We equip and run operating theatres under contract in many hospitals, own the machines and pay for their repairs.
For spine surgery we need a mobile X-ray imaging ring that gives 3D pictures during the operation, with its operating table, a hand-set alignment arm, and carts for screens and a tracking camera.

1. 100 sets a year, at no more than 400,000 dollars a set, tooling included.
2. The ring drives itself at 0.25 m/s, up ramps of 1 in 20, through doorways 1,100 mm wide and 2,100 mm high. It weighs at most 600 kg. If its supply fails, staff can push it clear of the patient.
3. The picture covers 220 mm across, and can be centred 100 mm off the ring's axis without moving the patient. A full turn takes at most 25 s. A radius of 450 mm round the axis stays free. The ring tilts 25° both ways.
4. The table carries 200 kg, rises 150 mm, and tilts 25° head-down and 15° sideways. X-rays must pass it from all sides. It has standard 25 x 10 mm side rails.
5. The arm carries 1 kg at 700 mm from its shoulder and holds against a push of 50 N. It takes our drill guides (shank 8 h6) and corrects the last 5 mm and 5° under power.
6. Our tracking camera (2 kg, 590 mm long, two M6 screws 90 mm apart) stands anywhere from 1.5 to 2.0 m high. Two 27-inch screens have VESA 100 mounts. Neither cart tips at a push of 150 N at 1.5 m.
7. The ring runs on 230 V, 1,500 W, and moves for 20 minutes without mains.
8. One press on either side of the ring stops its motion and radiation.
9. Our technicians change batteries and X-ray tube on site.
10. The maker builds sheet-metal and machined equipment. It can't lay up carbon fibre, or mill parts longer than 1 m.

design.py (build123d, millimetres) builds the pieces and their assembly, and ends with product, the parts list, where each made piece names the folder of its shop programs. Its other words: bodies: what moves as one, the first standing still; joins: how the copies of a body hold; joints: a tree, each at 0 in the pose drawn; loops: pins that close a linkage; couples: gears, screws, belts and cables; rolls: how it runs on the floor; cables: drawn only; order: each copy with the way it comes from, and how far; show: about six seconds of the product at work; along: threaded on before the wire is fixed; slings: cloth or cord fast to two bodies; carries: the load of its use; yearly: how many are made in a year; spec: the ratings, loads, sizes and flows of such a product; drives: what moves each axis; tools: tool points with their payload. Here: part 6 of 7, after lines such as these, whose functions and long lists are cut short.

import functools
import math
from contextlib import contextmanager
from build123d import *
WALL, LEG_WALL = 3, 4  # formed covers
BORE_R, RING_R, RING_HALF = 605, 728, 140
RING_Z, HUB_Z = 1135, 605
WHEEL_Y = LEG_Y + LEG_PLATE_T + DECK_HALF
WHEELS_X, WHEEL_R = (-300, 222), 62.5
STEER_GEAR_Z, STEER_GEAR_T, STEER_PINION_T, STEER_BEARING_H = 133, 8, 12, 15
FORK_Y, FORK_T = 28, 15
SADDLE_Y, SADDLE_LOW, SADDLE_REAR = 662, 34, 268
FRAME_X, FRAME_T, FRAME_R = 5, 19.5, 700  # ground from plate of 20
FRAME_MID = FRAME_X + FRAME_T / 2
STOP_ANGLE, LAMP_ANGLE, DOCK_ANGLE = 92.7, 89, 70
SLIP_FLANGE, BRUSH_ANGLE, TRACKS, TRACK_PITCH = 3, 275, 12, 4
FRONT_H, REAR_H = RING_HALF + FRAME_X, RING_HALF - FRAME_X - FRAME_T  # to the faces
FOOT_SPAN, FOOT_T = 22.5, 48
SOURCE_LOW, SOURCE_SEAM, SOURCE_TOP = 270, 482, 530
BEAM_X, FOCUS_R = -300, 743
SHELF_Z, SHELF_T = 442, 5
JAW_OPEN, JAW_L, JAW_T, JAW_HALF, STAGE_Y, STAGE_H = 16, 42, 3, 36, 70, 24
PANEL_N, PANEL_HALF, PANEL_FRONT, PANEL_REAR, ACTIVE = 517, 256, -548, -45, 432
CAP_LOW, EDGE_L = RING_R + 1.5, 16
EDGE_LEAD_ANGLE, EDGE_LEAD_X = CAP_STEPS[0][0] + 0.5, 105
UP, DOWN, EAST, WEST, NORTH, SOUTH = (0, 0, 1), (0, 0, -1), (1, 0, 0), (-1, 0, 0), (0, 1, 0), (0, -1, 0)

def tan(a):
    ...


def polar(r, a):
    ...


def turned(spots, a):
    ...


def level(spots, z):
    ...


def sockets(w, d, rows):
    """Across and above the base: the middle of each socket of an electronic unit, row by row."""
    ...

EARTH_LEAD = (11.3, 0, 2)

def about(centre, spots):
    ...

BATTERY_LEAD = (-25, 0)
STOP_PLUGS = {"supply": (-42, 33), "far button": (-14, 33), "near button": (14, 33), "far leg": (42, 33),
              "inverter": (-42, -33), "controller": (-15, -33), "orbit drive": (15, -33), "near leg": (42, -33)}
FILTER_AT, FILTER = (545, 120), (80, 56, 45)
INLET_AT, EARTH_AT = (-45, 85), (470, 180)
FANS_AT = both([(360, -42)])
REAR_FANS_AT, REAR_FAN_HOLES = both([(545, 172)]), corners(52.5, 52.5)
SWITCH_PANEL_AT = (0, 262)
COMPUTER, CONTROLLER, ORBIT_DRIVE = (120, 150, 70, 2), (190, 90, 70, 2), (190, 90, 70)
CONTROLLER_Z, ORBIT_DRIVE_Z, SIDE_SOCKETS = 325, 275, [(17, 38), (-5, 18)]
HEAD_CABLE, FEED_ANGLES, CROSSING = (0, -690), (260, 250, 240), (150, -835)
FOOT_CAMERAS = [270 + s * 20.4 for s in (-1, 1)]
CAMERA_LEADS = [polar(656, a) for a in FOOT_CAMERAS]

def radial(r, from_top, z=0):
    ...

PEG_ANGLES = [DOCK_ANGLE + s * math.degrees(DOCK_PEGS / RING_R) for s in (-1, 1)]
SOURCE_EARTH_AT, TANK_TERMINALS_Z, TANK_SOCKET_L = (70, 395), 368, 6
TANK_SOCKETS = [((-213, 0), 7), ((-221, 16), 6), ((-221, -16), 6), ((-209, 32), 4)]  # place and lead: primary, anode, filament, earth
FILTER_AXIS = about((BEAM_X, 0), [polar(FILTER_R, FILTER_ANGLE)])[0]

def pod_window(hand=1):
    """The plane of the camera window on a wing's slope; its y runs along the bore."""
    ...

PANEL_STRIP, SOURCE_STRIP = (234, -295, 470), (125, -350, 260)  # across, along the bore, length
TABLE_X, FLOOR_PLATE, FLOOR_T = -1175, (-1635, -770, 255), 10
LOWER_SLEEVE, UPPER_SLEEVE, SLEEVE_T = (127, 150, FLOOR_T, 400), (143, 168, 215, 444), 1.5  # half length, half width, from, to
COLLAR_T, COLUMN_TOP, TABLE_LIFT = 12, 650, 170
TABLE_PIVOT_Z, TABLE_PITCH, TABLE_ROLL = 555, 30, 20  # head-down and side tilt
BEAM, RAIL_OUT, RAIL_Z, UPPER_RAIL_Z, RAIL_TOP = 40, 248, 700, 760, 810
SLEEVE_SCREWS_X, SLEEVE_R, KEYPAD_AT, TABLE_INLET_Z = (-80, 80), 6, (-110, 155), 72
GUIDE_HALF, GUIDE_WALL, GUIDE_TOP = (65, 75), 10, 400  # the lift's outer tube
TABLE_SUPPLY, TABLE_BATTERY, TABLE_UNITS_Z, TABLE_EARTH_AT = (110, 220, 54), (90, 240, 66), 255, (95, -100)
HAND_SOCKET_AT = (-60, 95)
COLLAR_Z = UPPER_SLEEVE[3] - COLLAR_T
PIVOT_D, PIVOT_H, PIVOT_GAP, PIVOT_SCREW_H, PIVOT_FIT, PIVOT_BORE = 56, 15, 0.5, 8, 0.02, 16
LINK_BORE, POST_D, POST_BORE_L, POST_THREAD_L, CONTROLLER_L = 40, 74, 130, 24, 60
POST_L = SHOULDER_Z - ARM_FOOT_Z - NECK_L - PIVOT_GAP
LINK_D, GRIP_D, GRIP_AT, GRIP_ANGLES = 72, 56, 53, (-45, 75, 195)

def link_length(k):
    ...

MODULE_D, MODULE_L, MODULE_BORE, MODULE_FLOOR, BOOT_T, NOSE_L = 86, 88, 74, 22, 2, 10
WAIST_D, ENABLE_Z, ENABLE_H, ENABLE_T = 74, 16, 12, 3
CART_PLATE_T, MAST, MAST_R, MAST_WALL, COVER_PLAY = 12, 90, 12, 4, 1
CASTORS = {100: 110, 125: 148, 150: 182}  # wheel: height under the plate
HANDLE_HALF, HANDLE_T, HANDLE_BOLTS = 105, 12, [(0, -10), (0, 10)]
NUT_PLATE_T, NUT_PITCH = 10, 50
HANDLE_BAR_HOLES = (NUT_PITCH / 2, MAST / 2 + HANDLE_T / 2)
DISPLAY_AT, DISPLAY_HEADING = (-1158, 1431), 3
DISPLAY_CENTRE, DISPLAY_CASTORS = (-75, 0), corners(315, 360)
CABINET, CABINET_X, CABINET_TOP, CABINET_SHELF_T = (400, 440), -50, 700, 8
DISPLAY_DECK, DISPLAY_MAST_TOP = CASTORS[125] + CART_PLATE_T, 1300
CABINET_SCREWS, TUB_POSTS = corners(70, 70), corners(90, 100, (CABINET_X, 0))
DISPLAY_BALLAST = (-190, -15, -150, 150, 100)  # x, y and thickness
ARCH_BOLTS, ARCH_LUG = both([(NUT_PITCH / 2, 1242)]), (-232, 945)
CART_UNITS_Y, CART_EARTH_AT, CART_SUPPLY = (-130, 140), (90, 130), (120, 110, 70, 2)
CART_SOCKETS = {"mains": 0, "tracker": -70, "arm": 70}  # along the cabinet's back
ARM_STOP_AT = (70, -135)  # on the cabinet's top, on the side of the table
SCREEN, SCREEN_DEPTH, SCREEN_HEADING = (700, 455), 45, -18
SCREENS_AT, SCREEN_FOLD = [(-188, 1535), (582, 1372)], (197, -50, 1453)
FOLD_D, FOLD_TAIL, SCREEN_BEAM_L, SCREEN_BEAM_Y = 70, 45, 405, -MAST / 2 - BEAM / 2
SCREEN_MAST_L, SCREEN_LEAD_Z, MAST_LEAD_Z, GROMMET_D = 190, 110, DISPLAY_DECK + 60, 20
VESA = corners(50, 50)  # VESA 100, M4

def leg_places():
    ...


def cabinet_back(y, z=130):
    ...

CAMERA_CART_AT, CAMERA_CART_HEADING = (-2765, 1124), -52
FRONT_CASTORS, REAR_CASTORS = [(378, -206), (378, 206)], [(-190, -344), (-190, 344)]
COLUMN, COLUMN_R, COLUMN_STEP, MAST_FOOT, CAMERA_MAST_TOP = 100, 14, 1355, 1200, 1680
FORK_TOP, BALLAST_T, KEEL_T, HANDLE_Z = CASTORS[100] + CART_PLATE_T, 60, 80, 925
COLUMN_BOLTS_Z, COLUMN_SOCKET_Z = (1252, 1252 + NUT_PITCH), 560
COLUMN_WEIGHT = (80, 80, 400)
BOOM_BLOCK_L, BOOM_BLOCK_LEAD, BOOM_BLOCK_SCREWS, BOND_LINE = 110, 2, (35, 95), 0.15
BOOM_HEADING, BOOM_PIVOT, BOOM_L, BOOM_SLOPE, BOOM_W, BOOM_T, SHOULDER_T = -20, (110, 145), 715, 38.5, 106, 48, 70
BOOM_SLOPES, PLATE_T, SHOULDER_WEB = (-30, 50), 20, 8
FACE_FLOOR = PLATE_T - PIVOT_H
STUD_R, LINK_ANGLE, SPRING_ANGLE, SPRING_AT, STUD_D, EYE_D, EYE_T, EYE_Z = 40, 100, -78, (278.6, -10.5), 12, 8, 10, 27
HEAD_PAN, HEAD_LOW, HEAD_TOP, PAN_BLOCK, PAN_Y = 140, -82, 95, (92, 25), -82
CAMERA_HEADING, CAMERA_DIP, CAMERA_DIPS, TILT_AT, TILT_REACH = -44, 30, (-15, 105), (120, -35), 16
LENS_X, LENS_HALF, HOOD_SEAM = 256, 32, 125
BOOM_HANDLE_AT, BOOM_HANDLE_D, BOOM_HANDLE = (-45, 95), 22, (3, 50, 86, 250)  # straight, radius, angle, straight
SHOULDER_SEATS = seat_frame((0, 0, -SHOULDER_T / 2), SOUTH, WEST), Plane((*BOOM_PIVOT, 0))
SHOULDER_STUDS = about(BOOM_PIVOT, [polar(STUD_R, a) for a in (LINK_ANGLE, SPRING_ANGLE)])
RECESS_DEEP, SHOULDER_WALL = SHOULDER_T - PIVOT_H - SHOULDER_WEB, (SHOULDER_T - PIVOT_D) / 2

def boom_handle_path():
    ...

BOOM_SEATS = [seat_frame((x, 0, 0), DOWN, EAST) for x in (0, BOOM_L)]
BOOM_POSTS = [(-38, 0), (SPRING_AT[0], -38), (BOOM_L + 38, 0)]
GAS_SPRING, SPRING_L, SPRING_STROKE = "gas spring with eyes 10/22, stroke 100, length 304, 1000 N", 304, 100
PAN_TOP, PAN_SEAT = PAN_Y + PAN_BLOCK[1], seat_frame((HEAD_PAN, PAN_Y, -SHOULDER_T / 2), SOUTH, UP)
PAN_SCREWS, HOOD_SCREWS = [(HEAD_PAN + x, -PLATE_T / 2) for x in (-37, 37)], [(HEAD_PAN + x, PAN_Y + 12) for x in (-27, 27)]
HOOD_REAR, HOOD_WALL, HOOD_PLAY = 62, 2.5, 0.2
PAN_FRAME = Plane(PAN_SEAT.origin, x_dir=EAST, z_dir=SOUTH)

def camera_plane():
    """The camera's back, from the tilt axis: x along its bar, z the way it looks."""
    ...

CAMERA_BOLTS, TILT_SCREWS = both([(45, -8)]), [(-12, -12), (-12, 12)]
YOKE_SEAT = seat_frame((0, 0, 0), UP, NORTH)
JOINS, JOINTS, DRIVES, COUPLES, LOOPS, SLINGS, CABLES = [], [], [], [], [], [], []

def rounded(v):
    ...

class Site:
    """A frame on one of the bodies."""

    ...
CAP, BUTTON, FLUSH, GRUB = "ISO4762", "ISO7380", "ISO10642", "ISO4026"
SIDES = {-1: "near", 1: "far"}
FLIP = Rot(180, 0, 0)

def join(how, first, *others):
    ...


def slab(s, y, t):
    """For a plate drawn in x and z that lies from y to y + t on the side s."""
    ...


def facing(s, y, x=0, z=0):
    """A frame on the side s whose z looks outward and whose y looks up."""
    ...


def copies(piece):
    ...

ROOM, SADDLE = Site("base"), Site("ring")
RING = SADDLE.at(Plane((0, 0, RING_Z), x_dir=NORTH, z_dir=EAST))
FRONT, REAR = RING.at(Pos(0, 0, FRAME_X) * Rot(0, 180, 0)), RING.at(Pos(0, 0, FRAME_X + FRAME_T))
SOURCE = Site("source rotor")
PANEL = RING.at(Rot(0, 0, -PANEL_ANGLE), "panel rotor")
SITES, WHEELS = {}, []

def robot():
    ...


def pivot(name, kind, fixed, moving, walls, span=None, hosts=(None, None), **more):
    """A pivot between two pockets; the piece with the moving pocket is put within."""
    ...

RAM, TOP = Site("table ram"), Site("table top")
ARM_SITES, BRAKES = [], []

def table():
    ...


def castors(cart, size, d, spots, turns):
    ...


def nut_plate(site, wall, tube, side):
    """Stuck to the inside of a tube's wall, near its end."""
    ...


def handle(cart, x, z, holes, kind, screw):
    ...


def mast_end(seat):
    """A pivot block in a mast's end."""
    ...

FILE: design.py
def display_cart():
    cart = ROOM.at(Pos(*DISPLAY_AT) * Rot(0, 0, DISPLAY_HEADING))
    deck = cart.at(Pos(0, 0, DISPLAY_DECK))
    base = deck.put("Display base", Pos(0, 0, -CART_PLATE_T))
    mast = cart.put("Display mast")
    join("weld", mast, base, cart.put("Cabinet shelf", Pos(0, 0, CABINET_TOP - WALL - CABINET_SHELF_T), UP, 700))
    join("weld", base, deck.put("Display ballast", Pos(0, 0, -CART_PLATE_T - DISPLAY_BALLAST[4]), DOWN))
    cart.put("Grommet", Plane((-MAST / 2, 0, MAST_LEAD_Z), z_dir=WEST), WEST, 10)
    castors(cart, "Medium", 125, about(DISPLAY_CENTRE, DISPLAY_CASTORS), (150, 150, 150, 150))
    deck.standoffs(5, 115, level(TUB_POSTS, -CART_PLATE_T), DOWN)
    deck.put("Cart tub", Pos(0, 0, -CART_PLATE_T) * FLIP, DOWN)
    deck.screws(BUTTON, 5, 10, level(TUB_POSTS, -CART_PLATE_T - 115 - WALL), DOWN)
    SITES["cart computer"] = deck.unit("Computer", COMPUTER, Pos(CABINET_X, CART_UNITS_Y[0]) * Rot(0, 0, 90))
    SITES["cart supply"] = deck.unit("Cart supply", CART_SUPPLY, Pos(CABINET_X, CART_UNITS_Y[1]) * Rot(0, 0, 90))
    SITES["cart earth"] = deck.at(Pos(CART_EARTH_AT) * Rot(0, 0, 180)).earth()
    with deck.aside("cabinet", UP, 1200):
        deck.put("Cabinet")
        for name, y in CART_SOCKETS.items():
            inlet = SITES[f"cart {name}"] = deck.at(cabinet_back(y))
            inlet.put("Mains inlet" if name == "mains" else "Data socket", travel=40)
            inlet.put("Panel nut", Pos(0, 0, -WALL - 5), DOWN, 40)
        stop = SITES["arm stop"] = cart.at(Pos(*ARM_STOP_AT, CABINET_TOP))
        stop.put("Stop button", travel=60)
        stop.put("Panel nut", Pos(0, 0, -WALL - 5), DOWN, 60)
    join("glue", base, *deck.step([deck.copy("Cart leg cover", place) for place in leg_places()]))
    for s in SIDES:
        nut_plate(cart, facing(s, MAST / 2 - MAST_WALL - NUT_PLATE_T, z=ARCH_BOLTS[0][1]), mast, UP)
        with cart.aside(f"{SIDES[s]} arch", (0, s, 0)):  # with the arches off, the cabinet lifts along the mast
            join("glue", cart.put("Arch", slab(s, MAST / 2, HANDLE_T)), cart.put(f"{SIDES[s].capitalize()} spine cover", facing(s, 0), (0, -s, 0)))
        cart.screws(BUTTON, 6, 25, [(x, s * (MAST / 2 + HANDLE_T), z) for x, z in ARCH_BOLTS], (0, s, 0))
    cart.screws(BUTTON, 5, 10, level(CABINET_SCREWS, CABINET_TOP))
    handle(cart, *ARCH_LUG, HANDLE_BAR_HOLES[1], "Short", 35)

    head = Site("screens", Pos(*DISPLAY_AT, DISPLAY_MAST_TOP + PIVOT_GAP) * Rot(0, 0, SCREEN_HEADING))
    mast_wall, fold_wall = (MAST - PIVOT_D) / 2, (FOLD_D - PIVOT_D) / 2
    lower = head.at(Pos(SCREEN_FOLD) * Pos(0, 0, -DISPLAY_MAST_TOP - PIVOT_GAP))
    upper = lower.at(Pos(0, 0, PIVOT_GAP) * Rot(0, 180, 0), "second screen")
    backs = [head.at(facing(1, SCREEN_BEAM_Y - BEAM / 2 - 5, x, z - DISPLAY_MAST_TOP - PIVOT_GAP), site.body) for (x, z), site in zip(SCREENS_AT, (lower, upper))]

    def screen_arm(knuckle, back, turn):
        root = knuckle.at(Pos(-FOLD_TAIL - SCREEN_BEAM_L, SCREEN_BEAM_Y - SCREEN_FOLD[1], -BEAM / 2))
        beam = root.put("Screen beam", side=SOUTH)
        join("weld", beam, knuckle.put("Screen knuckle", side=EAST), back.put("Screen plate", Rot(0, 0, turn), DOWN))
        root.plug("Beam plug", beam, (0, 0, 0), WEST)
        return beam

    with pivot("screen swivel", "Screen swivel", mast_end(cart.at(Pos(0, 0, DISPLAY_MAST_TOP))), head.at(FLIP), (mast_wall, mast_wall)):
        with head.aside("screen head", UP, 25):
            mast = head.put("Screen mast")
            join("weld", mast, screen_arm(lower, backs[0], 0))
            mast_end(head.at(FLIP))
            head.put("Grommet", facing(1, MAST / 2, z=SCREEN_LEAD_Z), NORTH, 10)
            head.at(Pos(0, 0, SCREEN_MAST_L)).plug("Mast plug", mast, (0, 0, 0), UP)
    with pivot("screen fold", "Screen hinge", lower, upper, (fold_wall, fold_wall)):
        with lower.aside("screen arm", UP, 25):
            screen_arm(upper, backs[1], 180)
    for k, back in enumerate(backs):
        screen = back.at(Pos(0, 0, -SCREEN_DEPTH))
        with screen.aside(f"screen {k + 1}", DOWN, 50):
            shell = screen.put("Screen shell")
            screen.put("Display", side=DOWN)
            rim = screen.put("Screen rim", Pos(0, 0, -5), DOWN)
            join("glue", rim, shell, screen.put("Screen bezel", Pos(0, 0, -7), DOWN))
        back.screws(CAP, 4, 16, level(VESA, 5))
    SITES["display"] = (cart, head, backs)


def camera_cart():
    cart = ROOM.at(Pos(*CAMERA_CART_AT) * Rot(0, 0, CAMERA_CART_HEADING))
    fork = cart.put("Fork plate", Pos(0, 0, CASTORS[100]))
    join("weld", fork, cart.put("Column weight", Pos(0, 0, FORK_TOP)))
    column = cart.put("Camera column", travel=COLUMN_WEIGHT[2] + 20)
    ballast = cart.put("Ballast", Pos(0, 0, FORK_TOP), UP, 1400)
    wing = cart.put("Wing plate", Pos(0, 0, CASTORS[150]), UP, 1400)
    join("weld", fork, column, ballast)
    join("weld", wing, column, ballast)
    join("weld", fork, cart.put("Keel weight", Pos(0, 0, CASTORS[100] - KEEL_T), DOWN))
    castors(cart, "Small", 100, FRONT_CASTORS, (80, 60))
    castors(cart, "Large", 150, REAR_CASTORS, (150, 150))
    join("glue", fork, cart.put("Fork cover", Pos(0, 0, FORK_TOP)))
    join("glue", wing, cart.put("Wing cover", Pos(0, 0, CASTORS[150] + CART_PLATE_T), UP, 1400))
    cart.put("Socket", Plane((-COLUMN / 2, 0, COLUMN_SOCKET_Z), z_dir=WEST), WEST, 20)
    join("crimp", column, *cart.step([cart.copy("Rivet nut", Plane((-COLUMN / 2, s * HANDLE_BAR_HOLES[0], HANDLE_Z), z_dir=WEST)) for s in SIDES], WEST, 20))
    handle(cart, -COLUMN / 2, HANDLE_Z, HANDLE_BAR_HOLES[0], "Long", 45)
    mast = cart.at(Pos(MAST / 2 + MAST_WALL - COLUMN / 2, 0))
    with mast.aside("camera mast"):
        tube = mast.put("Camera mast")
        nut_plate(mast, Plane((MAST_WALL - MAST / 2, 0, sum(COLUMN_BOLTS_Z) / 2), x_dir=UP, z_dir=EAST), tube, DOWN)
    cart.screws(BUTTON, 6, 16, [(-COLUMN / 2, 0, z) for z in COLUMN_BOLTS_Z], WEST)

    top, wall = mast.at(Pos(0, 0, CAMERA_MAST_TOP)), (MAST - PIVOT_D) / 2
    join("glue", tube, top.put("Boom block", travel=BOOM_BLOCK_L + 10))
    for s in SIDES:
        top.screws(BUTTON, 8, 16, [(0, s * MAST / 2, -z) for z in BOOM_BLOCK_SCREWS], (0, s, 0))
    shoulder = top.at(Pos(0, 0, PIVOT_GAP) * Rot(0, 0, BOOM_HEADING - CAMERA_CART_HEADING) * Plane.XZ.offset(SHOULDER_T / 2).location, "boom shoulder")
    with pivot("boom swivel", "Boom swivel", top, shoulder.at(SHOULDER_SEATS[0]), (wall, SHOULDER_WALL)) as put:
        piece = put("Boom shoulder", shoulder)
    root, path = shoulder.at(Pos(*BOOM_HANDLE_AT, -SHOULDER_T / 2)), boom_handle_path()
    tube = root.put("Boom handle", side=WEST, travel=40)
    join("glue", piece, tube)
    root.plug("Handle plug", tube, path @ 1, path % 1)
    join("press", piece, *shoulder.step([shoulder.copy("Long stud", Pos(spot)) for spot in SHOULDER_STUDS], UP, 25))
    SITES["tracker"] = (cart, shoulder, *boom_and_camera(shoulder))
    join("glue", piece, shoulder.put("Pivot cap", Pos(*BOOM_PIVOT, -SHOULDER_T) * FLIP, DOWN, 10))


def balance(shoulder, boom, head):
    """The level link and the gas spring, on their studs."""
    link = shoulder.at(Pos(*SHOULDER_STUDS[0], EYE_Z) * Rot(0, 0, BOOM_SLOPE), "level link")
    link.put("Level link", travel=15)
    link.joint(link.body, shoulder)
    LOOPS.append({"between": [link.body, head.body], "at": rounded(link.point(BOOM_L, 0, 0)), "axis": rounded(link.way(UP))})

    eyes = about(BOOM_PIVOT, turned([SPRING_AT], BOOM_SLOPE))[0], SHOULDER_STUDS[1]
    run = Vector(eyes[1]) - Vector(eyes[0])
    tube = shoulder.at(Plane((*eyes[0], EYE_Z + EYE_T / 2), x_dir=run, z_dir=UP), "spring tube")
    rod = tube.at(Pos(run.length, 0) * Rot(0, 0, 180), "spring rod")
    tube.step([tube.copy("Gas spring"), rod.copy("Gas spring rod")], UP, 25)
    tube.joint(tube.body, boom)
    rod.joint(rod.body, tube, (round(SPRING_L - SPRING_STROKE - run.length, 1), round(SPRING_L - run.length, 1)), WEST, "slide")
    LOOPS.append({"between": [rod.body, shoulder.body], "at": rounded(rod.point(0, 0, 0)), "axis": rounded(rod.way(UP))})
    for site, spots in ((shoulder, SHOULDER_STUDS), (boom.at(Pos(0, 0, -PIVOT_GAP)), [SPRING_AT]), (head, [polar(STUD_R, LINK_ANGLE)])):
        site.step([site.copy("Large washer", Pos(*spot, EYE_Z + EYE_T + 0.3)) for spot in spots], UP, 10)
        site.screws(BUTTON, 4, 8, level(spots, EYE_Z + EYE_T + 1.3))

def boom_and_camera(shoulder):
    boom = shoulder.at(Pos(*BOOM_PIVOT, PIVOT_GAP) * Rot(0, 0, BOOM_SLOPE), "boom")
    with pivot("boom lift", "Boom hinge", shoulder.at(SHOULDER_SEATS[1]), boom.at(BOOM_SEATS[0]), (SHOULDER_WEB, FACE_FLOOR), [a - BOOM_SLOPE for a in BOOM_SLOPES]):
        plate = shoulder.step([boom.copy("Boom")], UP, 45)[0]
    join("press", plate, boom.put("Short stud", Pos(*SPRING_AT, -PIVOT_GAP), UP, 25))
    head = boom.at(Pos(BOOM_L, 0, -PIVOT_GAP) * Rot(0, 0, -BOOM_SLOPE), "camera head")
    pan = head.at(PAN_SEAT)
    yoke = Site("camera yoke", Pos(pan.point(0, 0, PIVOT_GAP)) * Rot(0, 0, CAMERA_HEADING))
    with pivot("head level", "Boom hinge", boom.at(BOOM_SEATS[1]), head, (FACE_FLOOR, FACE_FLOOR)):
        with head.aside("camera head", DOWN, 45):
            head.put("Pan block", PAN_FRAME)
            with pivot("camera pan", "Pan hinge", pan, yoke.at(YOKE_SEAT), (PAN_BLOCK[1] - PIVOT_H, FACE_FLOOR)):
                plate = head.put("Head arm", side=NORTH, travel=20)
                head.screws(FLUSH, 6, 40, [(x, PAN_Y, z) for x, z in PAN_SCREWS], SOUTH)
                join("press", plate, head.put("Long stud", Pos(polar(STUD_R, LINK_ANGLE)), UP, 25))
                with yoke.aside("camera yoke", DOWN, 25):
                    yoke.put("Camera yoke")
                    axis = yoke.at(Pos(TILT_AT[0], 0, TILT_AT[1]))
                    back = axis.at(camera_plane(), "camera")
                    mount = axis.step([axis.copy("Tilt mount"), back.copy("Tilt mount plate")], DOWN, 20)
                    axis.screws(FLUSH, 6, 30, level(TILT_SCREWS, -TILT_AT[1]))
    axis.at(body=back.body).joint("camera tilt", yoke, [a - CAMERA_DIP for a in CAMERA_DIPS], NORTH, holds_by=mount)
    head.put("Head hood", side=NORTH)
    for z, side in ((HOOD_PLAY + HOOD_WALL, UP), (-SHOULDER_T - HOOD_PLAY - HOOD_WALL, DOWN)):
        head.screws(BUTTON, 4, 10, level(HOOD_SCREWS, z), side)
    balance(shoulder, boom, head)
    boom.standoffs(4, BOOM_T - PLATE_T - WALL, level(BOOM_POSTS, PLATE_T))
    boom.put("Boom cover", Pos(0, 0, PLATE_T), UP, 40)
    boom.screws(BUTTON, 4, 10, level(BOOM_POSTS, BOOM_T))
    back.step([back.copy("Tracking camera"), back.copy("Tracker face"), *(back.copy("Tracker lens", Pos(s * LENS_X, 0)) for s in SIDES)], UP, 50)
    back.screws(CAP, 6, 14, level(CAMERA_BOLTS, -5), DOWN)
    back.put("Camera grip", Plane((0, -42, 25), z_dir=SOUTH), SOUTH, 20)
    return boom, head, yoke, back


# Screws on the rotors, the wheel units, the tilt drives and the pivots are set with thread locker.
robot()
with ROOM.aside("table", WEST, 800):
    TOOL = table()
with ROOM.aside("display cart", NORTH, 1000):
    display_cart()
with ROOM.aside("camera cart", WEST, 1000):
    camera_cart()


# ---------------------------------------------------------------- cables
def cable(d, *runs, finish="black rubber"):
    """A cable along straight runs from corner to corner, bent at three and a half diameters."""
    stops = [stop for run in runs for stop in run]
    ways = [(b[1] - a[1]).normalized() for a, b in zip(stops, stops[1:])]
    backs = [0, *(3.5 * d * tan(u.get_angle(v) / 2) for u, v in zip(ways, ways[1:])), 0]
    points = []
    for (a, b), way, start, end in zip(zip(stops, stops[1:]), ways, backs, backs[1:]):
        length = (b[1] - a[1]).length
        if start + end > length - 2:
            points.append([a[0], rounded(a[1] + way * length * start / (start + end)), rounded(way)])
        else:
            points += [[a[0], rounded(a[1] + way * start), rounded(way)], [b[0], rounded(b[1] - way * end), rounded(way)]]
    CABLES.append({"d": d, "finish": finish, "through": points})


def socket(name, k, out=0):
    """From the k-th socket of an electronic unit, and so far straight out."""
    site = SITES[name] if isinstance(name, str) else name
    w, h, d, *rows = site.size
    x, z = sockets(w, d, *rows or [1])[k]
    return site.spots(*[(x, h / 2 + 6 + reach, z) for reach in {0: 0, out: 0}])


def terminal(name, out):
    """From a plug on the stop board, and so far straight out."""
    return SITES["board"].spots((*STOP_PLUGS[name], 1.6), (*STOP_PLUGS[name], 1.6 + out))


def mirror_side(site, s, *points):
    return site.spots(*[(x, s * y, z) for x, y, z in points])


def leg_cables(s):
    servo, _, deck, knob, isolator = SITES[SIDES[s]]
    at, saddle_at = functools.partial(mirror_side, ROOM, s), functools.partial(mirror_side, SADDLE, s)

    def port(row, k, out):  # counted along the room's x
        return socket(servo, 5 * row + (k if s < 0 else 4 - k), out)

    if s > 0:
        feed = socket("supply", 6, 75) + saddle_at((87, 612, 388), (87, 612, 440))
        stop = terminal("far leg", 44) + saddle_at((-60, 503, 335))
    else:
        feed = socket("supply", 5, 41) + SADDLE.spots((245, 519, 300), (245, 430, 300), (245, 350, 230)) + saddle_at((245, 350, 230), (245, 440, 300), (245, 612, 300), (87, 612, 440))
        stop = terminal("near leg", 65) + saddle_at((-82, 440, 217), (-82, 440, 325))
    cable(10, feed, saddle_at((11, 604, 520), (11, 604, HUB_Z)), at((11, 800, HUB_Z), (107, 800, 595), (107, 800, 525)), port(1, 4, 44)[::-1], finish=POWER)
    cable(5, socket("controller", 4 if s > 0 else 1, 30), saddle_at((-15, 445, 244), (-20, 445, 325), (-24, 608, 392), (-12, 608, 540), (-12, 608, HUB_Z + 6)),
          at((-12, 815, HUB_Z + 6), (81, 815, 600), (81, 815, 540)), port(1, 3, 40)[::-1])
    cable(4, stop, saddle_at((-60, 616, 392), (-60, 616, 480), (-11, 618, 560), (-10, 618, HUB_Z - 8)), at((-10, 825, HUB_Z - 8), (58, 825, 590), (58, 825, 565)), port(0, 2, 50)[::-1])
    cable(10, isolator.spots((11, 0, -54), (11, 0, -90)), at((120, 812, 449), (55, 790, 449)), port(1, 2, 38)[::-1], finish=POWER)
    cable(10, isolator.spots((-11, 0, -54), (-11, 0, -90)), at((120, 812, 300), (40, 812, 280)), deck.spots((*BATTERY_LEAD, 72), (*BATTERY_LEAD, 10)), finish=POWER)
    cable(3, knob.spots((5, 0, -40), (5, 0, -58)), at((215, 742, 340), (190, 742, 400), (175, 712, 470), (3, 712, 470)), port(1, 0, 45)[::-1])
    cable(6, port(1, 1, 24), at((-8, 752, 435), (-8, 752, 305), (0, 796, 305), (0, 796, 340)), finish=POWER)
    cable(5, port(0, 1, 36), at((-42, 700, 447), (-42, 700, 330), (-34, 736, 285), (-34, 736, 240), (-108, 748, 240), (-108, WHEEL_Y - 4, 218)), finish=POWER)
    cable(5, port(0, 3, 36), at((160, 700, 447), (160, 752, 250), (30, WHEEL_Y, 240), (30, WHEEL_Y, 218)), finish=POWER)
    runs = (port(0, 0, 21) + at((-34, 700, 432), (-34, 700, 320), (-30, 718, 214), (-150, 720, 204), (-275, 720, 194)),
            port(0, 4, 21) + at((146, 700, 432), (146, 720, 229), (247, 732, 229)))
    pulls = (knob.spots((-2, 4 * s, -40), (-2, 4 * s, -56)) + at((214, 742, 238), (170, 738, 238), (120, 728, 226), (-70, 727, 226), (-200, 727, 210), (-262, 727, 200)), knob.spots((-2, -4 * s, -40), (-2, -4 * s, -56)))
    for run, pull, end in zip(runs, pulls, ("front", "rear")):
        _, post, fork = SITES[f"{SIDES[s]} {end}"]
        slot = STEER_GEAR_Z + 3
        for d, start, x, finish in ((5, run, -2, POWER), (3, pull, 3, "black rubber")):
            cable(d, start, post.spots((x, 0, 194)), fork.spots((x, -4, slot), (x, 31, slot), (x, 62, 110), (x, 62, WHEEL_R), (x, FORK_Y, WHEEL_R)), finish=finish)


def to_brushes(name, way, aside, depth, h):
    """From so far above a face of the frame into its slot, under the bearing, and at the height h to the brush block."""
    face, a = SITES[name][0], FEED_ANGLES[way] + aside
    dive = [(*polar(r, a), z) for r, z in ((782, depth), (745, depth), (698, -12), (624, -12), (624, h))]
    return face.spots(*dive, *[(*polar(632, b), h) for b in (*range(FEED_ANGLES[way] + 8, 270, 10), BRUSH_ANGLE - 2.5)])


def supply_cables():
    at = SADDLE.spots
    cable(7, at((INLET_AT[0], 468, INLET_AT[1]), (INLET_AT[0], 495, INLET_AT[1]), (-95, 510, 85), (-95, 532, 182)), socket("filter", 1, 28)[::-1])
    cable(7, socket("filter", 0, 30), at((-112, 606, 184), (-112, 603, 335), (57.5, 603, 335)), socket("supply", 3, 22)[::-1])
    cable(4, SITES["earth"].spots(EARTH_LEAD), at((-7, EARTH_AT[0], 150), (-27, 475, 130), (-27, FILTER_AT[0] - FILTER[0] / 2, 130)), finish=EARTH)
    near, far = sorted(SITES["frame earths"], key=lambda site: site.point(0, 0, 0).Y)
    cable(4, at((-38, FILTER_AT[0] - FILTER[0] / 2, 115), (-38, 480, 115), (-66, 462, 135), (-66, 462, 235), (-66, 106, 235), (-66, 106, 382)), far.spots((36, 0, 3), EARTH_LEAD), finish=EARTH)
    cable(4, near.spots(EARTH_LEAD, (28, 0, 3)), at((-22, 0, 402), (-28, 40, 402), (-28, 68, 376), (-28, 105, 374)), to_brushes("source", 0, 0.3, 33, 50), finish=EARTH)
    cable(10, socket("supply", 0, 41), at((57.5, 420, 300), (50, 355, 235), (37, 123, 235), (37, 123, 400)), socket("orbit drive", 4, 74)[::-1], finish=POWER)
    cable(10, socket("supply", 4, 41), at((190, 493, 300), (190, 420, 300), (190, 340, 230), (190, -340, 230), (190, -420, 300), (190, -493, 300)), socket("inverter", 7, 41)[::-1], finish=POWER)
    cable(5, socket("supply", 2, 40), at((57.5, 592, 346), (-70, 592, 346)), terminal("supply", 53)[::-1])
    cable(5, socket("supply", 1, 56), at((57.5, 599, 357), (-125, 599, 357), (-125, 420, 330), (-125, 310, 254), (-45, 190, 254)), socket("controller", 11, 20)[::-1])
    cable(5, socket("supply", 7, 30), at((87.5, 611, 346), (-137, 611, 346), (-137, -440, 346), (-137, -519, 300)), socket("computer", 5, 41)[::-1])
    for k, (d, socket_k, x, z) in enumerate(((6, 6, 206, 309), (6, 5, 218, 300), (7, 4, 230, 291))):  # the tank's primary, and its anode, filament and feedback
        lead, depth = socket("inverter", socket_k, z - 259), 25 + 8 * k
        cable(d, lead, at((x, lead[0][1].Y, z), (x, 154, z), (FRAME_X - depth, 154, z), (FRAME_X - depth, 154, 376)), at((FRAME_X - depth, 340, 376)) if k > 1 else [],
              to_brushes("source", 1 + k // 2, (0.3, -0.3, 0)[k], depth, 68 + 10 * k), finish=POWER)


def control_cables():
    at = SADDLE.spots
    cable(4, terminal("controller", 81), at((-98, 450, 217), (-98, 390, 244), (-98, 300, 244), (-45, 190, 244)), socket("controller", 10, 30)[::-1])
    cable(4, terminal("orbit drive", 73), at((-90, -156, 217), (-90, -156, 294), (59.5, -156, 294), (59.5, -156, 398)), socket("orbit drive", 2, 72)[::-1])
    cable(4, terminal("inverter", 89), at((-106, -450, 217), (-106, -470, 300), (-106, -600, 353), (85, -600, 353)), socket("inverter", 1, 50)[::-1])
    cable(4, socket("computer", 7, 40), at((-55, -598, 337), (85, -598, 337)), socket("inverter", 0, 30)[::-1])
    cable(4, socket("computer", 4, 26), at((-50, -430, 285), (-45, -380, 254)), socket("controller", 6, 20)[::-1])
    cable(4, socket("controller", 0, 20), at((-15, -143, 254), (-15, -143, 304), (59.5, -143, 304), (59.5, -143, 386)), socket("orbit drive", 1, 60)[::-1])
    cable(6, socket("orbit drive", 0, 26), at((59.5, -125, 352), (59.5, -125, 250), (55, -462, 250), (55, -462, 323)), SITES["source"][2].spots((229, 0, -80), (203, 0, -80)), finish=POWER)
    cable(6, socket("orbit drive", 5, 26), at((59.5, 142, 352), (59.5, 142, 300), (-80, 142, 300), (-80, 200, 270), (-75, 462, 270)), SITES["panel"][2].spots((229, 0, -80), (203, 0, -80)), finish=POWER)
    cable(5, socket("controller", 5, 20), at((-15, 122, 254), (-18, 122, 335)), to_brushes("source", 0, -0.3, 23, 59))
    cable(5, socket("computer", 0, 50), at((-58, -400, 330), (-58, -136, 330)), to_brushes("panel", 0, 0, -45, 58))
    controller, back, (_, z) = SITES["controller"], SITES["saddle back"], SWITCH_PANEL_AT
    keys, guards = (controller.spots(*[(-CONTROLLER[0] / 2 - out, *spot) for out in (6, reach)]) for spot, reach in zip(SIDE_SOCKETS, (57, 34)))
    cable(5, at((SADDLE_REAR, 0, z), (130, 0, z), (130, -152, 308)), keys[::-1])
    cable(4, guards, to_brushes("panel", 0, 0.5, -37.5, 67))
    near, far = (back.spots((y - math.copysign(85, y), z + 30, -15), (y - math.copysign(60, y), z + 30, -15)) for y, z in REAR_FANS_AT)
    cable(3, socket("inverter", 2, 12), at((100, -506, 274), (205, -506, 274), (253, -460, 235)), near)
    cable(3, socket("inverter", 3, 12), at((100, -450, 271), (170, -420, 250), (170, -380, 212), (170, 400, 212)), far)
    cable(4, FRONT.spots((0, -695, 9)), at((-4, 0, 386), (-80, 0, 386), (-80, -39, 250)), socket("controller", 7, 24)[::-1])
    cable(4, REAR.spots((0, -695, 9)), at((34, 0, 415)), socket("orbit drive", 3, 40)[::-1])
    for s in SIDES:
        side = functools.partial(mirror_side, SADDLE, s)
        cable(3, socket("controller", 9 if s > 0 else 8, 64), side((-42, FANS_AT[1][0] - 30, 210)))
        button = terminal("far button", 34) + side((-50, 559, 358)) if s > 0 else terminal("near button", 99) + side((-116, 525, 283))
        lamp = socket("controller", 3 if s > 0 else 2, 40) + side((-15, 455, 234), (-15, 455, 300))
        for d, start, lane, r, end in ((4, button, -48, 715, STOP_ANGLE), (3, lamp, -36, 705, LAMP_ANGLE)):
            rise = RING.spots(*[radial(r, s * a, -14) for a in (134, 125, 116, 107, 99, end)], radial(r, s * end, FRAME_MID - 10))
            cable(d, start, side((lane, 606, 392), (lane, 606, 470), (lane, r - 165, 560)), rise)
        for r, a in zip((713, 708), PEG_ANGLES):  # on from the lamp's terminals
            cable(2, RING.spots(radial(r, s * (LAMP_ANGLE - 0.8), FRAME_MID), radial(r, s * 86, FRAME_MID), *[radial(r, s * b, -4) for b in (83, 77, a + 2.5)], radial(r, s * a, -4),
                                radial(r, s * a, FRAME_MID), radial(RING_R + 4, s * a, FRAME_MID)))


def rotor_cables():
    def out(rotor, dx, dy, start, end):
        """From the slip ring's terminal at the height start, through carrier and head."""
        return rotor.spots((dx, -649, start), (dx, HEAD_CABLE[1] + dy, start), (dx, HEAD_CABLE[1] + dy, end))

    rotor, at, top = SITES["source"][1], SOURCE.spots, SHELF_Z + SHELF_T
    for ((x, y), d), (dx, dy, start), finish in zip(TANK_SOCKETS, ((0, -7, 58), (-4, 1.5, 72), (4, 1.5, 72), (-7.2, -6, 58)), (POWER, POWER, POWER, EARTH)):
        cable(d, out(rotor, dx, dy, start, FRAME_X - x), at((x, y, 400), (x, y, TANK_TERMINALS_Z - TANK_SOCKET_L)), finish=finish)
    cable(4, out(rotor, 7.2, -6, 58, 213), SITES["source earth"].spots((45, 0, 4), EARTH_LEAD), finish=EARTH)
    cable(4, out(rotor, 0, 8, 86, 210), at((-205, 96, 468), (-245, 96, 468)), socket("driver", 0, 20)[::-1])

    def motor(a, out):
        """The side of a jaw's motor."""
        return at(*level(about((BEAM_X, 0), turned([(-13, STAGE_Y + 10 + out), (-13, STAGE_Y + 10)], a)), top + 13))

    cable(3, socket("driver", 2), at((-325, STAGE_Y + 10, top + 13)))
    cable(3, socket("driver", 3, 17), at((-396, 100, top + 13)), motor(90, 16))
    cable(3, socket("driver", 5, 19), at((-208, 96, 502), (-208, -96, 502), (-240, -96, 490)), motor(180, 16))
    cable(3, socket("driver", 4, 13), at((-222, 104, 490), (-222, 102, top + 13), (-222, 29, top + 13)))
    x, y = FILTER_AXIS
    cable(3, socket("driver", 6, 19), at((-406, 94, 490), (-406, y - 12, top + 10), (x - 17.5, y - 12, top + 10)))
    cable(3, socket("driver", 7, 13), at((-440, 104, 490), (-440, 60, top + 13), (-440, 30, top + 13)))
    y, middle, length = SOURCE_STRIP
    end, under = middle + length / 2 - 30, SOURCE_TOP - WALL - 2.2
    cable(3, socket("driver", 1, 10), at((-312, 103, 480), (-312, 103, 515), (end, 103, 515), (end, y - 14, under)))
    cable(3, at((end - 20, y - 14, under), (end - 20, 14 - y, under)))
    for a, lead in zip(FOOT_CAMERAS, CAMERA_LEADS):
        cable(3, rotor.spots((*polar(649, a), 70), (*polar(666, a), 70), (*lead, 115), (*lead, FRONT_H + FOOT_T - 12)))

    rotor, at = SITES["panel"][1], PANEL.spots
    cable(5, out(rotor, 0, 0, 68, REAR_H + 32), at((0, 555, 172), (0, 555, 20), (0, 541, -25), (0, 541, -55)))
    for s in SIDES:
        back = [tuple(pod_window(s).from_local_coords((0, 20, z))) for z in (-24, -14)]
        cable(3, out(rotor, -6 * s, 0, 68, REAR_H + 32), at((6 * s, 555, 172), (6 * s, 552, 50), (110 * s, 552, 50), (200 * s, 536, 50), (240 * s, 536, 50), *back))
        t, middle, length = PANEL_STRIP
        cable(3, out(rotor, -6 * s, -6, 68, REAR_H + 38), at((6 * s, 549, 178), (6 * s, 549, 46), (110 * s, 549, 46), (200 * s, 535, 46), (t * s, 535, 46), (t * s, PANEL_N - 1.5, -20), (t * s, PANEL_N - 1.5, middle + length / 2)))
        h, a = EDGE_LEAD_X - FRAME_X - FRAME_T, 180 + s * EDGE_LEAD_ANGLE
        cable(3, rotor.spots(radial(CAP_LOW, a, h), *[radial(695, b, h) for b in (a, 180 + 24 * s, 180 + 14 * s, 180 + 4 * s)], radial(649, 180 + 4 * s, h)))


def arm_cables():
    """One harness from the controller to the trim module, looped through every brake; the grip switches hang on their link's brake."""
    def to_brake(*runs):
        """Ends on the next brake's terminal; gives the start of the way on, through its bore."""
        brake = next(brakes)
        cable(3, *runs, brake.spots((0, 7, -3)))
        return brake.spots((0, -7, -6), (0, 0, 2))

    post, top = SITES["arm post"], POST_L - POST_BORE_L + CONTROLLER_L
    cable(4, post.spots((0, 27, POST_L - 30), (0, 11, POST_L - 30), (0, 11, top)))
    brakes, through_knuckle = iter(BRAKES), [(59, 0, -1), (21, 0, -29), (0, 0, -30)]
    run = to_brake(post.spots((0, 0, top), (0, 0, POST_L - 14)))
    for k, (before, after, link) in enumerate(ARM_SITES):
        run = to_brake(run, before.spots(*through_knuckle, (0, 0, -14)))
        run = to_brake(run, after.spots(*through_knuckle[::-1]))
        if k < 2:
            z = link_length(k) - GRIP_AT
            for a in GRIP_ANGLES:
                cable(3, link.spots((*polar(GRIP_D / 2 + 2, a), z), (*polar(14, a), z), (*polar(14, a), PIVOT_H)))
    cable(3, run, link.spots((0, 0, MODULE_FLOOR)))
    cable(3, link.spots(*[(x, 0, (PIVOT_H + MODULE_FLOOR) / 2) for x in (-WAIST_D / 2, -5)], (0, 4, MODULE_FLOOR)))


def table_cables():
    foot, ram, head = (site.at(Pos(TABLE_X, 0)) for site in (ROOM, RAM, TOP))
    at, y, power = foot.spots, -KEYPAD_AT[0], functools.partial(socket, "table supply")
    cable(7, at((28 - LOWER_SLEEVE[0], y, TABLE_INLET_Z), (92, y, TABLE_INLET_Z)), power(0, 67)[::-1])
    cable(6, power(2, 45), at((92, -108, 94)), socket("table battery", 0, 35)[::-1])
    cable(6, power(1, 85), at((GUIDE_HALF[0], 0, 54)))
    cable(4, SITES["table earth"].spots(EARTH_LEAD, (32, 0, 3)), at((112, -68, 60), (112, -72, 180), (112, -TABLE_SUPPLY[0] / 2, 180)), finish=EARTH)
    cable(5, at((-LOWER_SLEEVE[0], y, KEYPAD_AT[1]), (-100, y, KEYPAD_AT[1]), (-100, 58, KEYPAD_AT[1]), (-GUIDE_HALF[0], 58, KEYPAD_AT[1])))
    low, (pitch, roll) = TABLE_PIVOT_Z - 75, SITES["jacks"]
    cable(5, ram.spots((-6, 3, COLLAR_Z), (-6, 3, low), (-71, 22, low), (-71, 22, 212)), pitch.spots((18, 14, 70)), finish=POWER)
    cable(5, ram.spots((6, 3, COLLAR_Z), (6, 3, low), (44, 25, low), (44, 72, low), (21, 84, low), (21, 84, 212)), roll.spots((18, 14, 70)), finish=POWER)
    x, y = HAND_SOCKET_AT
    cable(4, ram.spots((0, -6, COLLAR_Z), (0, -6, low + 12), (-48, 34, low + 12), (-48, 85, low + 12), (-90, 90, 560)), head.spots((x, y, 615), (x, y, COLUMN_TOP)))
    cable(4, SITES["hand control"].spots((0, 18, -105), (0, 18, -122), (30, -30, -122), (90, -90, -80)), head.spots((-170, 175, 700), (x, y, 700), (x, y, COLUMN_TOP + FLOOR_T + 2)))


def set_cables():
    cart, head, backs = SITES["display"]
    at, power, computer = cart.spots, functools.partial(socket, "cart supply"), functools.partial(socket, "cart computer")
    cable(7, SITES["cart mains"].spots((0, 0, -28), (0, 0, -58)), at((80, 105, 320), (-165, 153, 320)), power(6, 54)[::-1])
    cable(5, SITES["arm stop"].spots((-4, 0, -45), (-4, 0, -300)), at((-60, -100, 345), (-150, 127, 345)), power(5, 39)[::-1])
    cable(5, SITES["arm stop"].spots((4, 0, -45), (4, 0, -330)), at((70, 40, 350)), SITES["cart arm"].spots((0, 0, -75), (0, 0, -28)))
    cable(5, SITES["cart tracker"].spots((0, 0, -28), (0, 0, -60)), at((-150, -70, 280), (-150, 101, 280)), power(4, 39)[::-1])
    x, y = CART_EARTH_AT
    cable(4, SITES["cart earth"].spots(EARTH_LEAD), at((x - 35, y, DISPLAY_DECK + 2), (x - 45, y, DISPLAY_DECK + 40), (CABINET_X + CART_SUPPLY[1] / 2, y, DISPLAY_DECK + 40)), finish=EARTH)
    cable(5, power(0, 50), computer(3, 30)[::-1])
    cable(4, power(1, 65), computer(2, 45)[::-1])
    for k, back in enumerate(backs):
        y = 6 * k - 3
        cable(5, computer(6 + k, 45 - 20 * k), at((-176 + 20 * k, -y, MAST_LEAD_Z), (0, -y, MAST_LEAD_Z), (0, -y, 1250)),
              head.spots((y, 0, 60), (y, 0, SCREEN_LEAD_Z), (y, 75, SCREEN_LEAD_Z), (25 * y, 75, SCREEN_LEAD_Z)), back.spots((90, 0, 75), (90, 0, -25)))

    cart, shoulder, boom, head, yoke, back = SITES["tracker"]
    middle, (x, y), lane = -SHOULDER_T / 2, BOOM_PIVOT, PLATE_T + 12
    cable(4, cart.spots((10 - COLUMN / 2, 0, COLUMN_SOCKET_Z), (-1, 0, COLUMN_SOCKET_Z), (-1, 0, 1600)),
          shoulder.spots((0, 30, middle), (0, y - 15, middle + 2), (x, y, 3 - SHOULDER_T)),
          boom.spots((0, 0, lane), (50, 11, lane), (BOOM_L - 50, 11, lane), (BOOM_L, 0, lane)), head.spots((0, 0, middle - 10), (150, 0, middle), (240, 0, middle)), back.spots((40, 110, 25), (40, 42, 25)))


POWER, EARTH = "orange rubber", "#8fb52a rubber"
leg_cables(-1)
leg_cables(1)
supply_cables()
control_cables()
rotor_cables()
arm_cables()
table_cables()
set_cables()

if __name__ == "__main__":
    assembly = Compound(children=[
        *copies("Saddle web"),  # Saddle web
        *copies("Saddle belt"),  # Saddle belt
        *copies("Saddle cheek"),  # Saddle cheek
        *copies("Leg plate"),  # Leg plate
        *copies("Leg deck"),  # Leg deck
        *copies("Leg gusset"),  # Leg gusset
        *copies("Steering bearing outer"),  # Steering bearing outer
        *copies("Steering bearing inner"),  # Steering bearing inner
        *copies("Steering motor"),  # Steering motor
        *copies("Steering motor shaft"),  # Steering motor shaft
        *copies("Steering gear"),  # Steering gear
        *copies("Wheel fork"),  # Wheel fork
        *copies("Lead guard"),  # Lead guard
        *copies("Steering pinion"),  # Steering pinion
        *copies("Wheel motor"),  # Wheel motor
        *copies("Wheel"),  # Wheel
        *copies("Battery"),  # Battery
        *copies("Leg servo drive"),  # Leg servo drive
        *copies("Tilt reducer case"),  # Tilt reducer case
        *copies("Tilt reducer output"),  # Tilt reducer output
        *copies("Tilt reducer input"),  # Tilt reducer input
        *copies("Tilt motor"),  # Tilt motor
        *copies("Tilt motor shaft"),  # Tilt motor shaft
        *copies("Inner leg cover"),  # Inner leg cover
        *copies("Near leg cover"),  # Near leg cover
        *copies("Release knob"),  # Release knob
        *copies("Panel nut"),  # Panel nut
        *copies("Battery isolator"),  # Battery isolator
        *copies("Hub ring"),  # Hub ring
        *copies("Hub cap"),  # Hub cap
        *copies("Near skirt"),  # Near skirt
        *copies("Near saddle lid"),  # Near saddle lid
        *copies("Far leg cover"),  # Far leg cover
        *copies("Far skirt"),  # Far skirt
        *copies("Far saddle lid"),  # Far saddle lid
        *copies("Mains inlet"),  # Mains inlet
        *copies("Inlet boot"),  # Inlet boot
        *copies("Fan"),  # Fan
        *copies("Inverter"),  # Inverter
        *copies("Power supply"),  # Power supply
        *copies("Computer"),  # Computer
        *copies("Mains filter"),  # Mains filter
        *copies("Earth terminal"),  # Earth terminal
        *copies("Web grommet"),  # Web grommet
        *copies("Stop board"),  # Stop board
        *copies("Ring frame"),  # Ring frame
        *copies("Orbit bearing inner"),  # Orbit bearing inner
        *copies("Orbit bearing outer"),  # Orbit bearing outer
        *copies("Read head"),  # Read head
        *copies("Gear rim"),  # Gear rim
        *copies("Slip ring"),  # Slip ring
        *copies("Brush block"),  # Brush block
        *copies("Orbit motor"),  # Orbit motor
        *copies("Orbit motor shaft"),  # Orbit motor shaft
        *copies("Orbit pinion"),  # Orbit pinion
        *copies("Idler"),  # Idler
        *copies("Scissor spring"),  # Scissor spring
        *copies("Scissor ring"),  # Scissor ring
        *copies("Ring keeper"),  # Ring keeper
        *copies("Idler bearing inner"),  # Idler bearing inner
        *copies("Idler bearing outer"),  # Idler bearing outer
        *copies("Idler stud"),  # Idler stud
        *copies("Idler washer"),  # Idler washer
        *copies("Nut"),  # Nut
        *copies("Front post"),  # Front post
        *copies("Carrier"),  # Carrier
        *copies("Front ring cover"),  # Front ring cover
        *copies("Head spacer"),  # Head spacer
        *copies("Rear post"),  # Rear post
        *copies("Rear ring cover"),  # Rear ring cover
        *copies("Gear guard"),  # Gear guard
        *copies("Light ring"),  # Light ring
        *copies("Marker dot"),  # Marker dot
        *copies("Bore liner"),  # Bore liner
        *copies("Rim band"),  # Rim band
        *copies("Button plinth"),  # Button plinth
        *copies("Stop button"),  # Stop button
        *copies("Radiation lamp"),  # Radiation lamp
        *copies("Tablet dock"),  # Tablet dock
        *copies("Dock peg"),  # Dock peg
        *copies("Controller"),  # Controller
        *copies("Orbit servo drive"),  # Orbit servo drive
        *copies("Drip roof"),  # Drip roof
        *copies("Front saddle cover"),  # Front saddle cover
        *copies("Rear saddle cover"),  # Rear saddle cover
        *copies("Rear fan"),  # Rear fan
        *copies("Nut M4"),  # Nut M4
        *copies("Switch panel"),  # Switch panel
        *copies("Source foot"),  # Source foot
        *copies("Camera"),  # Camera
        *copies("Source back"),  # Source back
        *copies("Source side"),  # Source side
        *copies("Xray tank"),  # Xray tank
        *copies("Tank shim"),  # Tank shim
        *copies("Beam stop"),  # Beam stop
        *copies("Collimator shelf"),  # Collimator shelf
        *copies("Filter shield"),  # Filter shield
        *copies("Filter motor"),  # Filter motor
        *copies("Filter motor shaft"),  # Filter motor shaft
        *copies("Filter wheel"),  # Filter wheel
        *copies("Aluminium filter"),  # Aluminium filter
        *copies("Thin copper filter"),  # Thin copper filter
        *copies("Medium copper filter"),  # Medium copper filter
        *copies("Thick copper filter"),  # Thick copper filter
        *copies("Bow tie filter"),  # Bow tie filter
        *copies("Filter skirt"),  # Filter skirt
        *copies("Jaw stage"),  # Jaw stage
        *copies("Jaw carriage"),  # Jaw carriage
        *copies("Jaw"),  # Jaw
        *copies("Jaw blade"),  # Jaw blade
        *copies("Jaw shim"),  # Jaw shim
        *copies("Collimator hood"),  # Collimator hood
        *copies("Hood lining"),  # Hood lining
        *copies("Collimator driver"),  # Collimator driver
        *copies("Source tub"),  # Source tub
        *copies("Source lid"),  # Source lid
        *copies("Source guard"),  # Source guard
        *copies("Source window"),  # Source window
        *copies("Panel hook"),  # Panel hook
        *copies("Rim cap"),  # Rim cap
        *copies("Contact edge"),  # Contact edge
        *copies("Near camera pod"),  # Near camera pod
        *copies("Wing camera"),  # Wing camera
        *copies("Far camera pod"),  # Far camera pod
        *copies("Panel tray"),  # Panel tray
        *copies("Panel spar"),  # Panel spar
        *copies("Flat panel"),  # Flat panel
        *copies("Panel guard"),  # Panel guard
        *copies("Arm floor"),  # Arm floor
        *copies("Panel hood"),  # Panel hood
        *copies("Hook cover"),  # Hook cover
        *copies("Floor plate"),  # Floor plate
        *copies("Lift column"),  # Lift column
        *copies("Lift ram"),  # Lift ram
        *copies("Table supply"),  # Table supply
        *copies("Table battery"),  # Table battery
        *copies("Inlet sleeve"),  # Inlet sleeve
        *copies("Clinch nut"),  # Clinch nut
        *copies("Table keypad"),  # Table keypad
        *copies("Lower sleeve"),  # Lower sleeve
        *copies("Lower seam strip"),  # Lower seam strip
        *copies("Column collar"),  # Column collar
        *copies("Tilt jack"),  # Tilt jack
        *copies("Tilt jack rod"),  # Tilt jack rod
        *copies("Tilt head base"),  # Tilt head base
        *copies("Tilt head cross"),  # Tilt head cross
        *copies("Tilt head fork"),  # Tilt head fork
        *copies("Upper sleeve"),  # Upper sleeve
        *copies("Top sleeve"),  # Top sleeve
        *copies("Upper seam strip"),  # Upper seam strip
        *copies("Top seam strip"),  # Top seam strip
        *copies("Bellows"),  # Bellows
        *copies("Table head"),  # Table head
        *copies("Side beam"),  # Side beam
        *copies("Head cheek"),  # Head cheek
        *copies("Beam plug"),  # Beam plug
        *copies("Head cover"),  # Head cover
        *copies("Socket"),  # Socket
        *copies("Frame rail"),  # Frame rail
        *copies("Upper rail"),  # Upper rail
        *copies("Rail coupling"),  # Rail coupling
        *copies("Rail pad"),  # Rail pad
        *copies("Rail nut bar"),  # Rail nut bar
        *copies("Rail spacer"),  # Rail spacer
        *copies("Side rail"),  # Side rail
        *copies("Hand control"),  # Hand control
        *copies("Arm clamp"),  # Arm clamp
        *copies("Arm post"),  # Arm post
        *copies("Arm controller"),  # Arm controller
        *copies("Roll brake"),  # Roll brake
        *copies("Roll brake rotor"),  # Roll brake rotor
        *copies("Knuckle"),  # Knuckle
        *copies("Hinge brake"),  # Hinge brake
        *copies("Hinge brake rotor"),  # Hinge brake rotor
        *copies("Pivot cap"),  # Pivot cap
        *copies("Upper arm"),  # Upper arm
        *copies("Grip switch"),  # Grip switch
        *copies("Forearm"),  # Forearm
        *copies("Module housing"),  # Module housing
        *copies("Enabling band"),  # Enabling band
        *copies("Trim base"),  # Trim base
        *copies("Trim slide"),  # Trim slide
        *copies("Trim turntable"),  # Trim turntable
        *copies("Trim cradle"),  # Trim cradle
        *copies("Trim ram"),  # Trim ram
        *copies("Module boot"),  # Module boot
        *copies("Module nose"),  # Module nose
        *copies("Tool guide"),  # Tool guide
        *copies("Drill guide"),  # Drill guide
        *copies("Board clamp"),  # Board clamp
        *copies("Hip clamp"),  # Hip clamp
        *copies("Hip board"),  # Hip board
        *copies("Hip cushion"),  # Hip cushion
        *copies("Foot bridge"),  # Foot bridge
        *copies("Leg board"),  # Leg board
        *copies("Leg cushion"),  # Leg cushion
        *copies("Pad board"),  # Pad board
        *copies("Chest cushion"),  # Chest cushion
        *copies("Head cushion"),  # Head cushion
        *copies("Display base"),  # Display base
        *copies("Display mast"),  # Display mast
        *copies("Cabinet shelf"),  # Cabinet shelf
        *copies("Display ballast"),  # Display ballast
        *copies("Grommet"),  # Grommet
        *copies("Medium castor stem"),  # Medium castor stem
        *copies("Medium castor"),  # Medium castor
        *copies("Cart tub"),  # Cart tub
        *copies("Cart supply"),  # Cart supply
        *copies("Cabinet"),  # Cabinet
        *copies("Data socket"),  # Data socket
        *copies("Cart leg cover"),  # Cart leg cover
        *copies("Nut plate"),  # Nut plate
        *copies("Arch"),  # Arch
        *copies("Near spine cover"),  # Near spine cover
        *copies("Far spine cover"),  # Far spine cover
        *copies("Handle bridge"),  # Handle bridge
        *copies("Short handle arm"),  # Short handle arm
        *copies("Handle grip"),  # Handle grip
        *copies("Pivot block"),  # Pivot block
        *copies("Screen swivel"),  # Screen swivel
        *copies("Screen swivel rotor"),  # Screen swivel rotor
        *copies("Screen mast"),  # Screen mast
        *copies("Screen beam"),  # Screen beam
        *copies("Screen knuckle"),  # Screen knuckle
        *copies("Screen plate"),  # Screen plate
        *copies("Mast plug"),  # Mast plug
        *copies("Screen hinge"),  # Screen hinge
        *copies("Screen hinge rotor"),  # Screen hinge rotor
        *copies("Screen shell"),  # Screen shell
        *copies("Display"),  # Display
        *copies("Screen rim"),  # Screen rim
        *copies("Screen bezel"),  # Screen bezel
        *copies("Fork plate"),  # Fork plate
        *copies("Column weight"),  # Column weight
        *copies("Camera column"),  # Camera column
        *copies("Ballast"),  # Ballast
        *copies("Wing plate"),  # Wing plate
        *copies("Keel weight"),  # Keel weight
        *copies("Small castor stem"),  # Small castor stem
        *copies("Small castor"),  # Small castor
        *copies("Large castor stem"),  # Large castor stem
        *copies("Large castor"),  # Large castor
        *copies("Fork cover"),  # Fork cover
        *copies("Wing cover"),  # Wing cover
        *copies("Rivet nut"),  # Rivet nut
        *copies("Long handle arm"),  # Long handle arm
        *copies("Camera mast"),  # Camera mast
        *copies("Boom block"),  # Boom block
        *copies("Boom swivel"),  # Boom swivel
        *copies("Boom swivel rotor"),  # Boom swivel rotor
        *copies("Boom shoulder"),  # Boom shoulder
        *copies("Boom handle"),  # Boom handle
        *copies("Handle plug"),  # Handle plug
        *copies("Long stud"),  # Long stud
        *copies("Boom hinge"),  # Boom hinge
        *copies("Boom hinge rotor"),  # Boom hinge rotor
        *copies("Boom"),  # Boom
        *copies("Short stud"),  # Short stud
        *copies("Pan block"),  # Pan block
        *copies("Pan hinge"),  # Pan hinge
        *copies("Pan hinge rotor"),  # Pan hinge rotor

        *copies("Head arm"),  # Head arm
        *copies("Camera yoke"),  # Camera yoke
        *copies("Tilt mount"),  # Tilt mount
        *copies("Tilt mount plate"),  # Tilt mount plate
        *copies("Head hood"),  # Head hood
        *copies("Level link"),  # Level link
        *copies("Gas spring"),  # Gas spring
        *copies("Gas spring rod"),  # Gas spring rod
        *copies("Large washer"),  # Large washer
        *copies("Boom cover"),  # Boom cover
        *copies("Tracking camera"),  # Tracking camera
        *copies("Tracker face"),  # Tracker face
        *copies("Tracker lens"),  # Tracker lens
        *copies("Camera grip"),  # Camera grip
        *copies("Button screw M3x10"),  # Button screw M3x10
        *copies("Button screw M3x8"),  # Button screw M3x8
        *copies("Button screw M4x10"),  # Button screw M4x10
        *copies("Button screw M4x12"),  # Button screw M4x12
        *copies("Button screw M4x16"),  # Button screw M4x16
        *copies("Button screw M4x35"),  # Button screw M4x35
        *copies("Button screw M4x8"),  # Button screw M4x8
        *copies("Button screw M5x10"),  # Button screw M5x10
        *copies("Button screw M5x12"),  # Button screw M5x12
        *copies("Button screw M5x22"),  # Button screw M5x22
        *copies("Button screw M6x16"),  # Button screw M6x16
        *copies("Button screw M6x25"),  # Button screw M6x25
        *copies("Button screw M8x16"),  # Button screw M8x16
        *copies("Button screw M8x25"),  # Button screw M8x25
        *copies("Cap screw M10x25"),  # Cap screw M10x25
        *copies("Cap screw M10x30"),  # Cap screw M10x30
        *copies("Cap screw M10x40"),  # Cap screw M10x40
        *copies("Cap screw M10x50"),  # Cap screw M10x50
        *copies("Cap screw M12x90"),  # Cap screw M12x90
        *copies("Cap screw M3x16"),  # Cap screw M3x16
        *copies("Cap screw M3x8"),  # Cap screw M3x8
        *copies("Cap screw M4x16"),  # Cap screw M4x16
        *copies("Cap screw M4x25"),  # Cap screw M4x25
        *copies("Cap screw M4x30"),  # Cap screw M4x30
        *copies("Cap screw M5x10"),  # Cap screw M5x10
        *copies("Cap screw M5x16"),  # Cap screw M5x16
        *copies("Cap screw M5x20"),  # Cap screw M5x20
        *copies("Cap screw M5x25"),  # Cap screw M5x25
        *copies("Cap screw M6x14"),  # Cap screw M6x14
        *copies("Cap screw M6x18"),  # Cap screw M6x18
        *copies("Cap screw M6x25"),  # Cap screw M6x25
        *copies("Cap screw M6x30"),  # Cap screw M6x30
        *copies("Cap screw M6x35"),  # Cap screw M6x35
        *copies("Cap screw M6x45"),  # Cap screw M6x45
        *copies("Cap screw M8x20"),  # Cap screw M8x20
        *copies("Cap screw M8x22"),  # Cap screw M8x22
        *copies("Cap screw M8x25"),  # Cap screw M8x25
        *copies("Cap screw M8x30"),  # Cap screw M8x30
        *copies("Cap screw M8x60"),  # Cap screw M8x60
        *copies("Cap screw M8x65"),  # Cap screw M8x65
        *copies("Cap screw M8x75"),  # Cap screw M8x75
        *copies("Countersunk screw M10x25"),  # Countersunk screw M10x25
        *copies("Countersunk screw M3x10"),  # Countersunk screw M3x10
        *copies("Countersunk screw M4x10"),  # Countersunk screw M4x10
        *copies("Countersunk screw M4x12"),  # Countersunk screw M4x12
        *copies("Countersunk screw M5x12"),  # Countersunk screw M5x12
        *copies("Countersunk screw M5x16"),  # Countersunk screw M5x16
        *copies("Countersunk screw M5x20"),  # Countersunk screw M5x20
        *copies("Countersunk screw M5x22"),  # Countersunk screw M5x22
        *copies("Countersunk screw M6x25"),  # Countersunk screw M6x25
        *copies("Countersunk screw M6x30"),  # Countersunk screw M6x30
        *copies("Countersunk screw M6x40"),  # Countersunk screw M6x40
        *copies("Countersunk screw M8x100"),  # Countersunk screw M8x100
        *copies("Countersunk screw M8x130"),  # Countersunk screw M8x130
        *copies("Countersunk screw M8x20"),  # Countersunk screw M8x20
        *copies("Countersunk screw M8x80"),  # Countersunk screw M8x80
        *copies("Dowel 4x12"),  # Dowel 4x12
        *copies("Dowel 6x16"),  # Dowel 6x16
        *copies("Dowel 8x18"),  # Dowel 8x18
        *copies("Dowel 8x24"),  # Dowel 8x24
        *copies("Dowel 8x30"),  # Dowel 8x30
        *copies("Dowel 8x50"),  # Dowel 8x50
        *copies("Insert M5"),  # Insert M5
        *copies("Set screw M3x6"),  # Set screw M3x6
        *copies("Set screw M4x6"),  # Set screw M4x6
        *copies("Set screw M6x10"),  # Set screw M6x10
        *copies("Standoff M3x10"),  # Standoff M3x10
        *copies("Standoff M4x25"),  # Standoff M4x25
        *copies("Standoff M4x80"),  # Standoff M4x80
        *copies("Standoff M5x115"),  # Standoff M5x115
        *copies("Standoff M5x130"),  # Standoff M5x130
        *copies("Standoff M5x140"),  # Standoff M5x140
        *copies("Standoff M5x145"),  # Standoff M5x145
        *copies("Standoff M5x30"),  # Standoff M5x30
        *copies("Standoff M5x45"),  # Standoff M5x45
        *copies("Thumb screw M10x20"),  # Thumb screw M10x20
        *copies("Thumb screw M4x10"),  # Thumb screw M4x10
        *copies("Thumb screw M8x25"),  # Thumb screw M8x25
    ])

STEERING = [joint["name"] for joint in JOINTS if joint["name"].endswith("steering")]

product = {
    "name": "Mobile cone-beam CT ring with table, alignment arm and navigation carts",
    "yearly": 100,
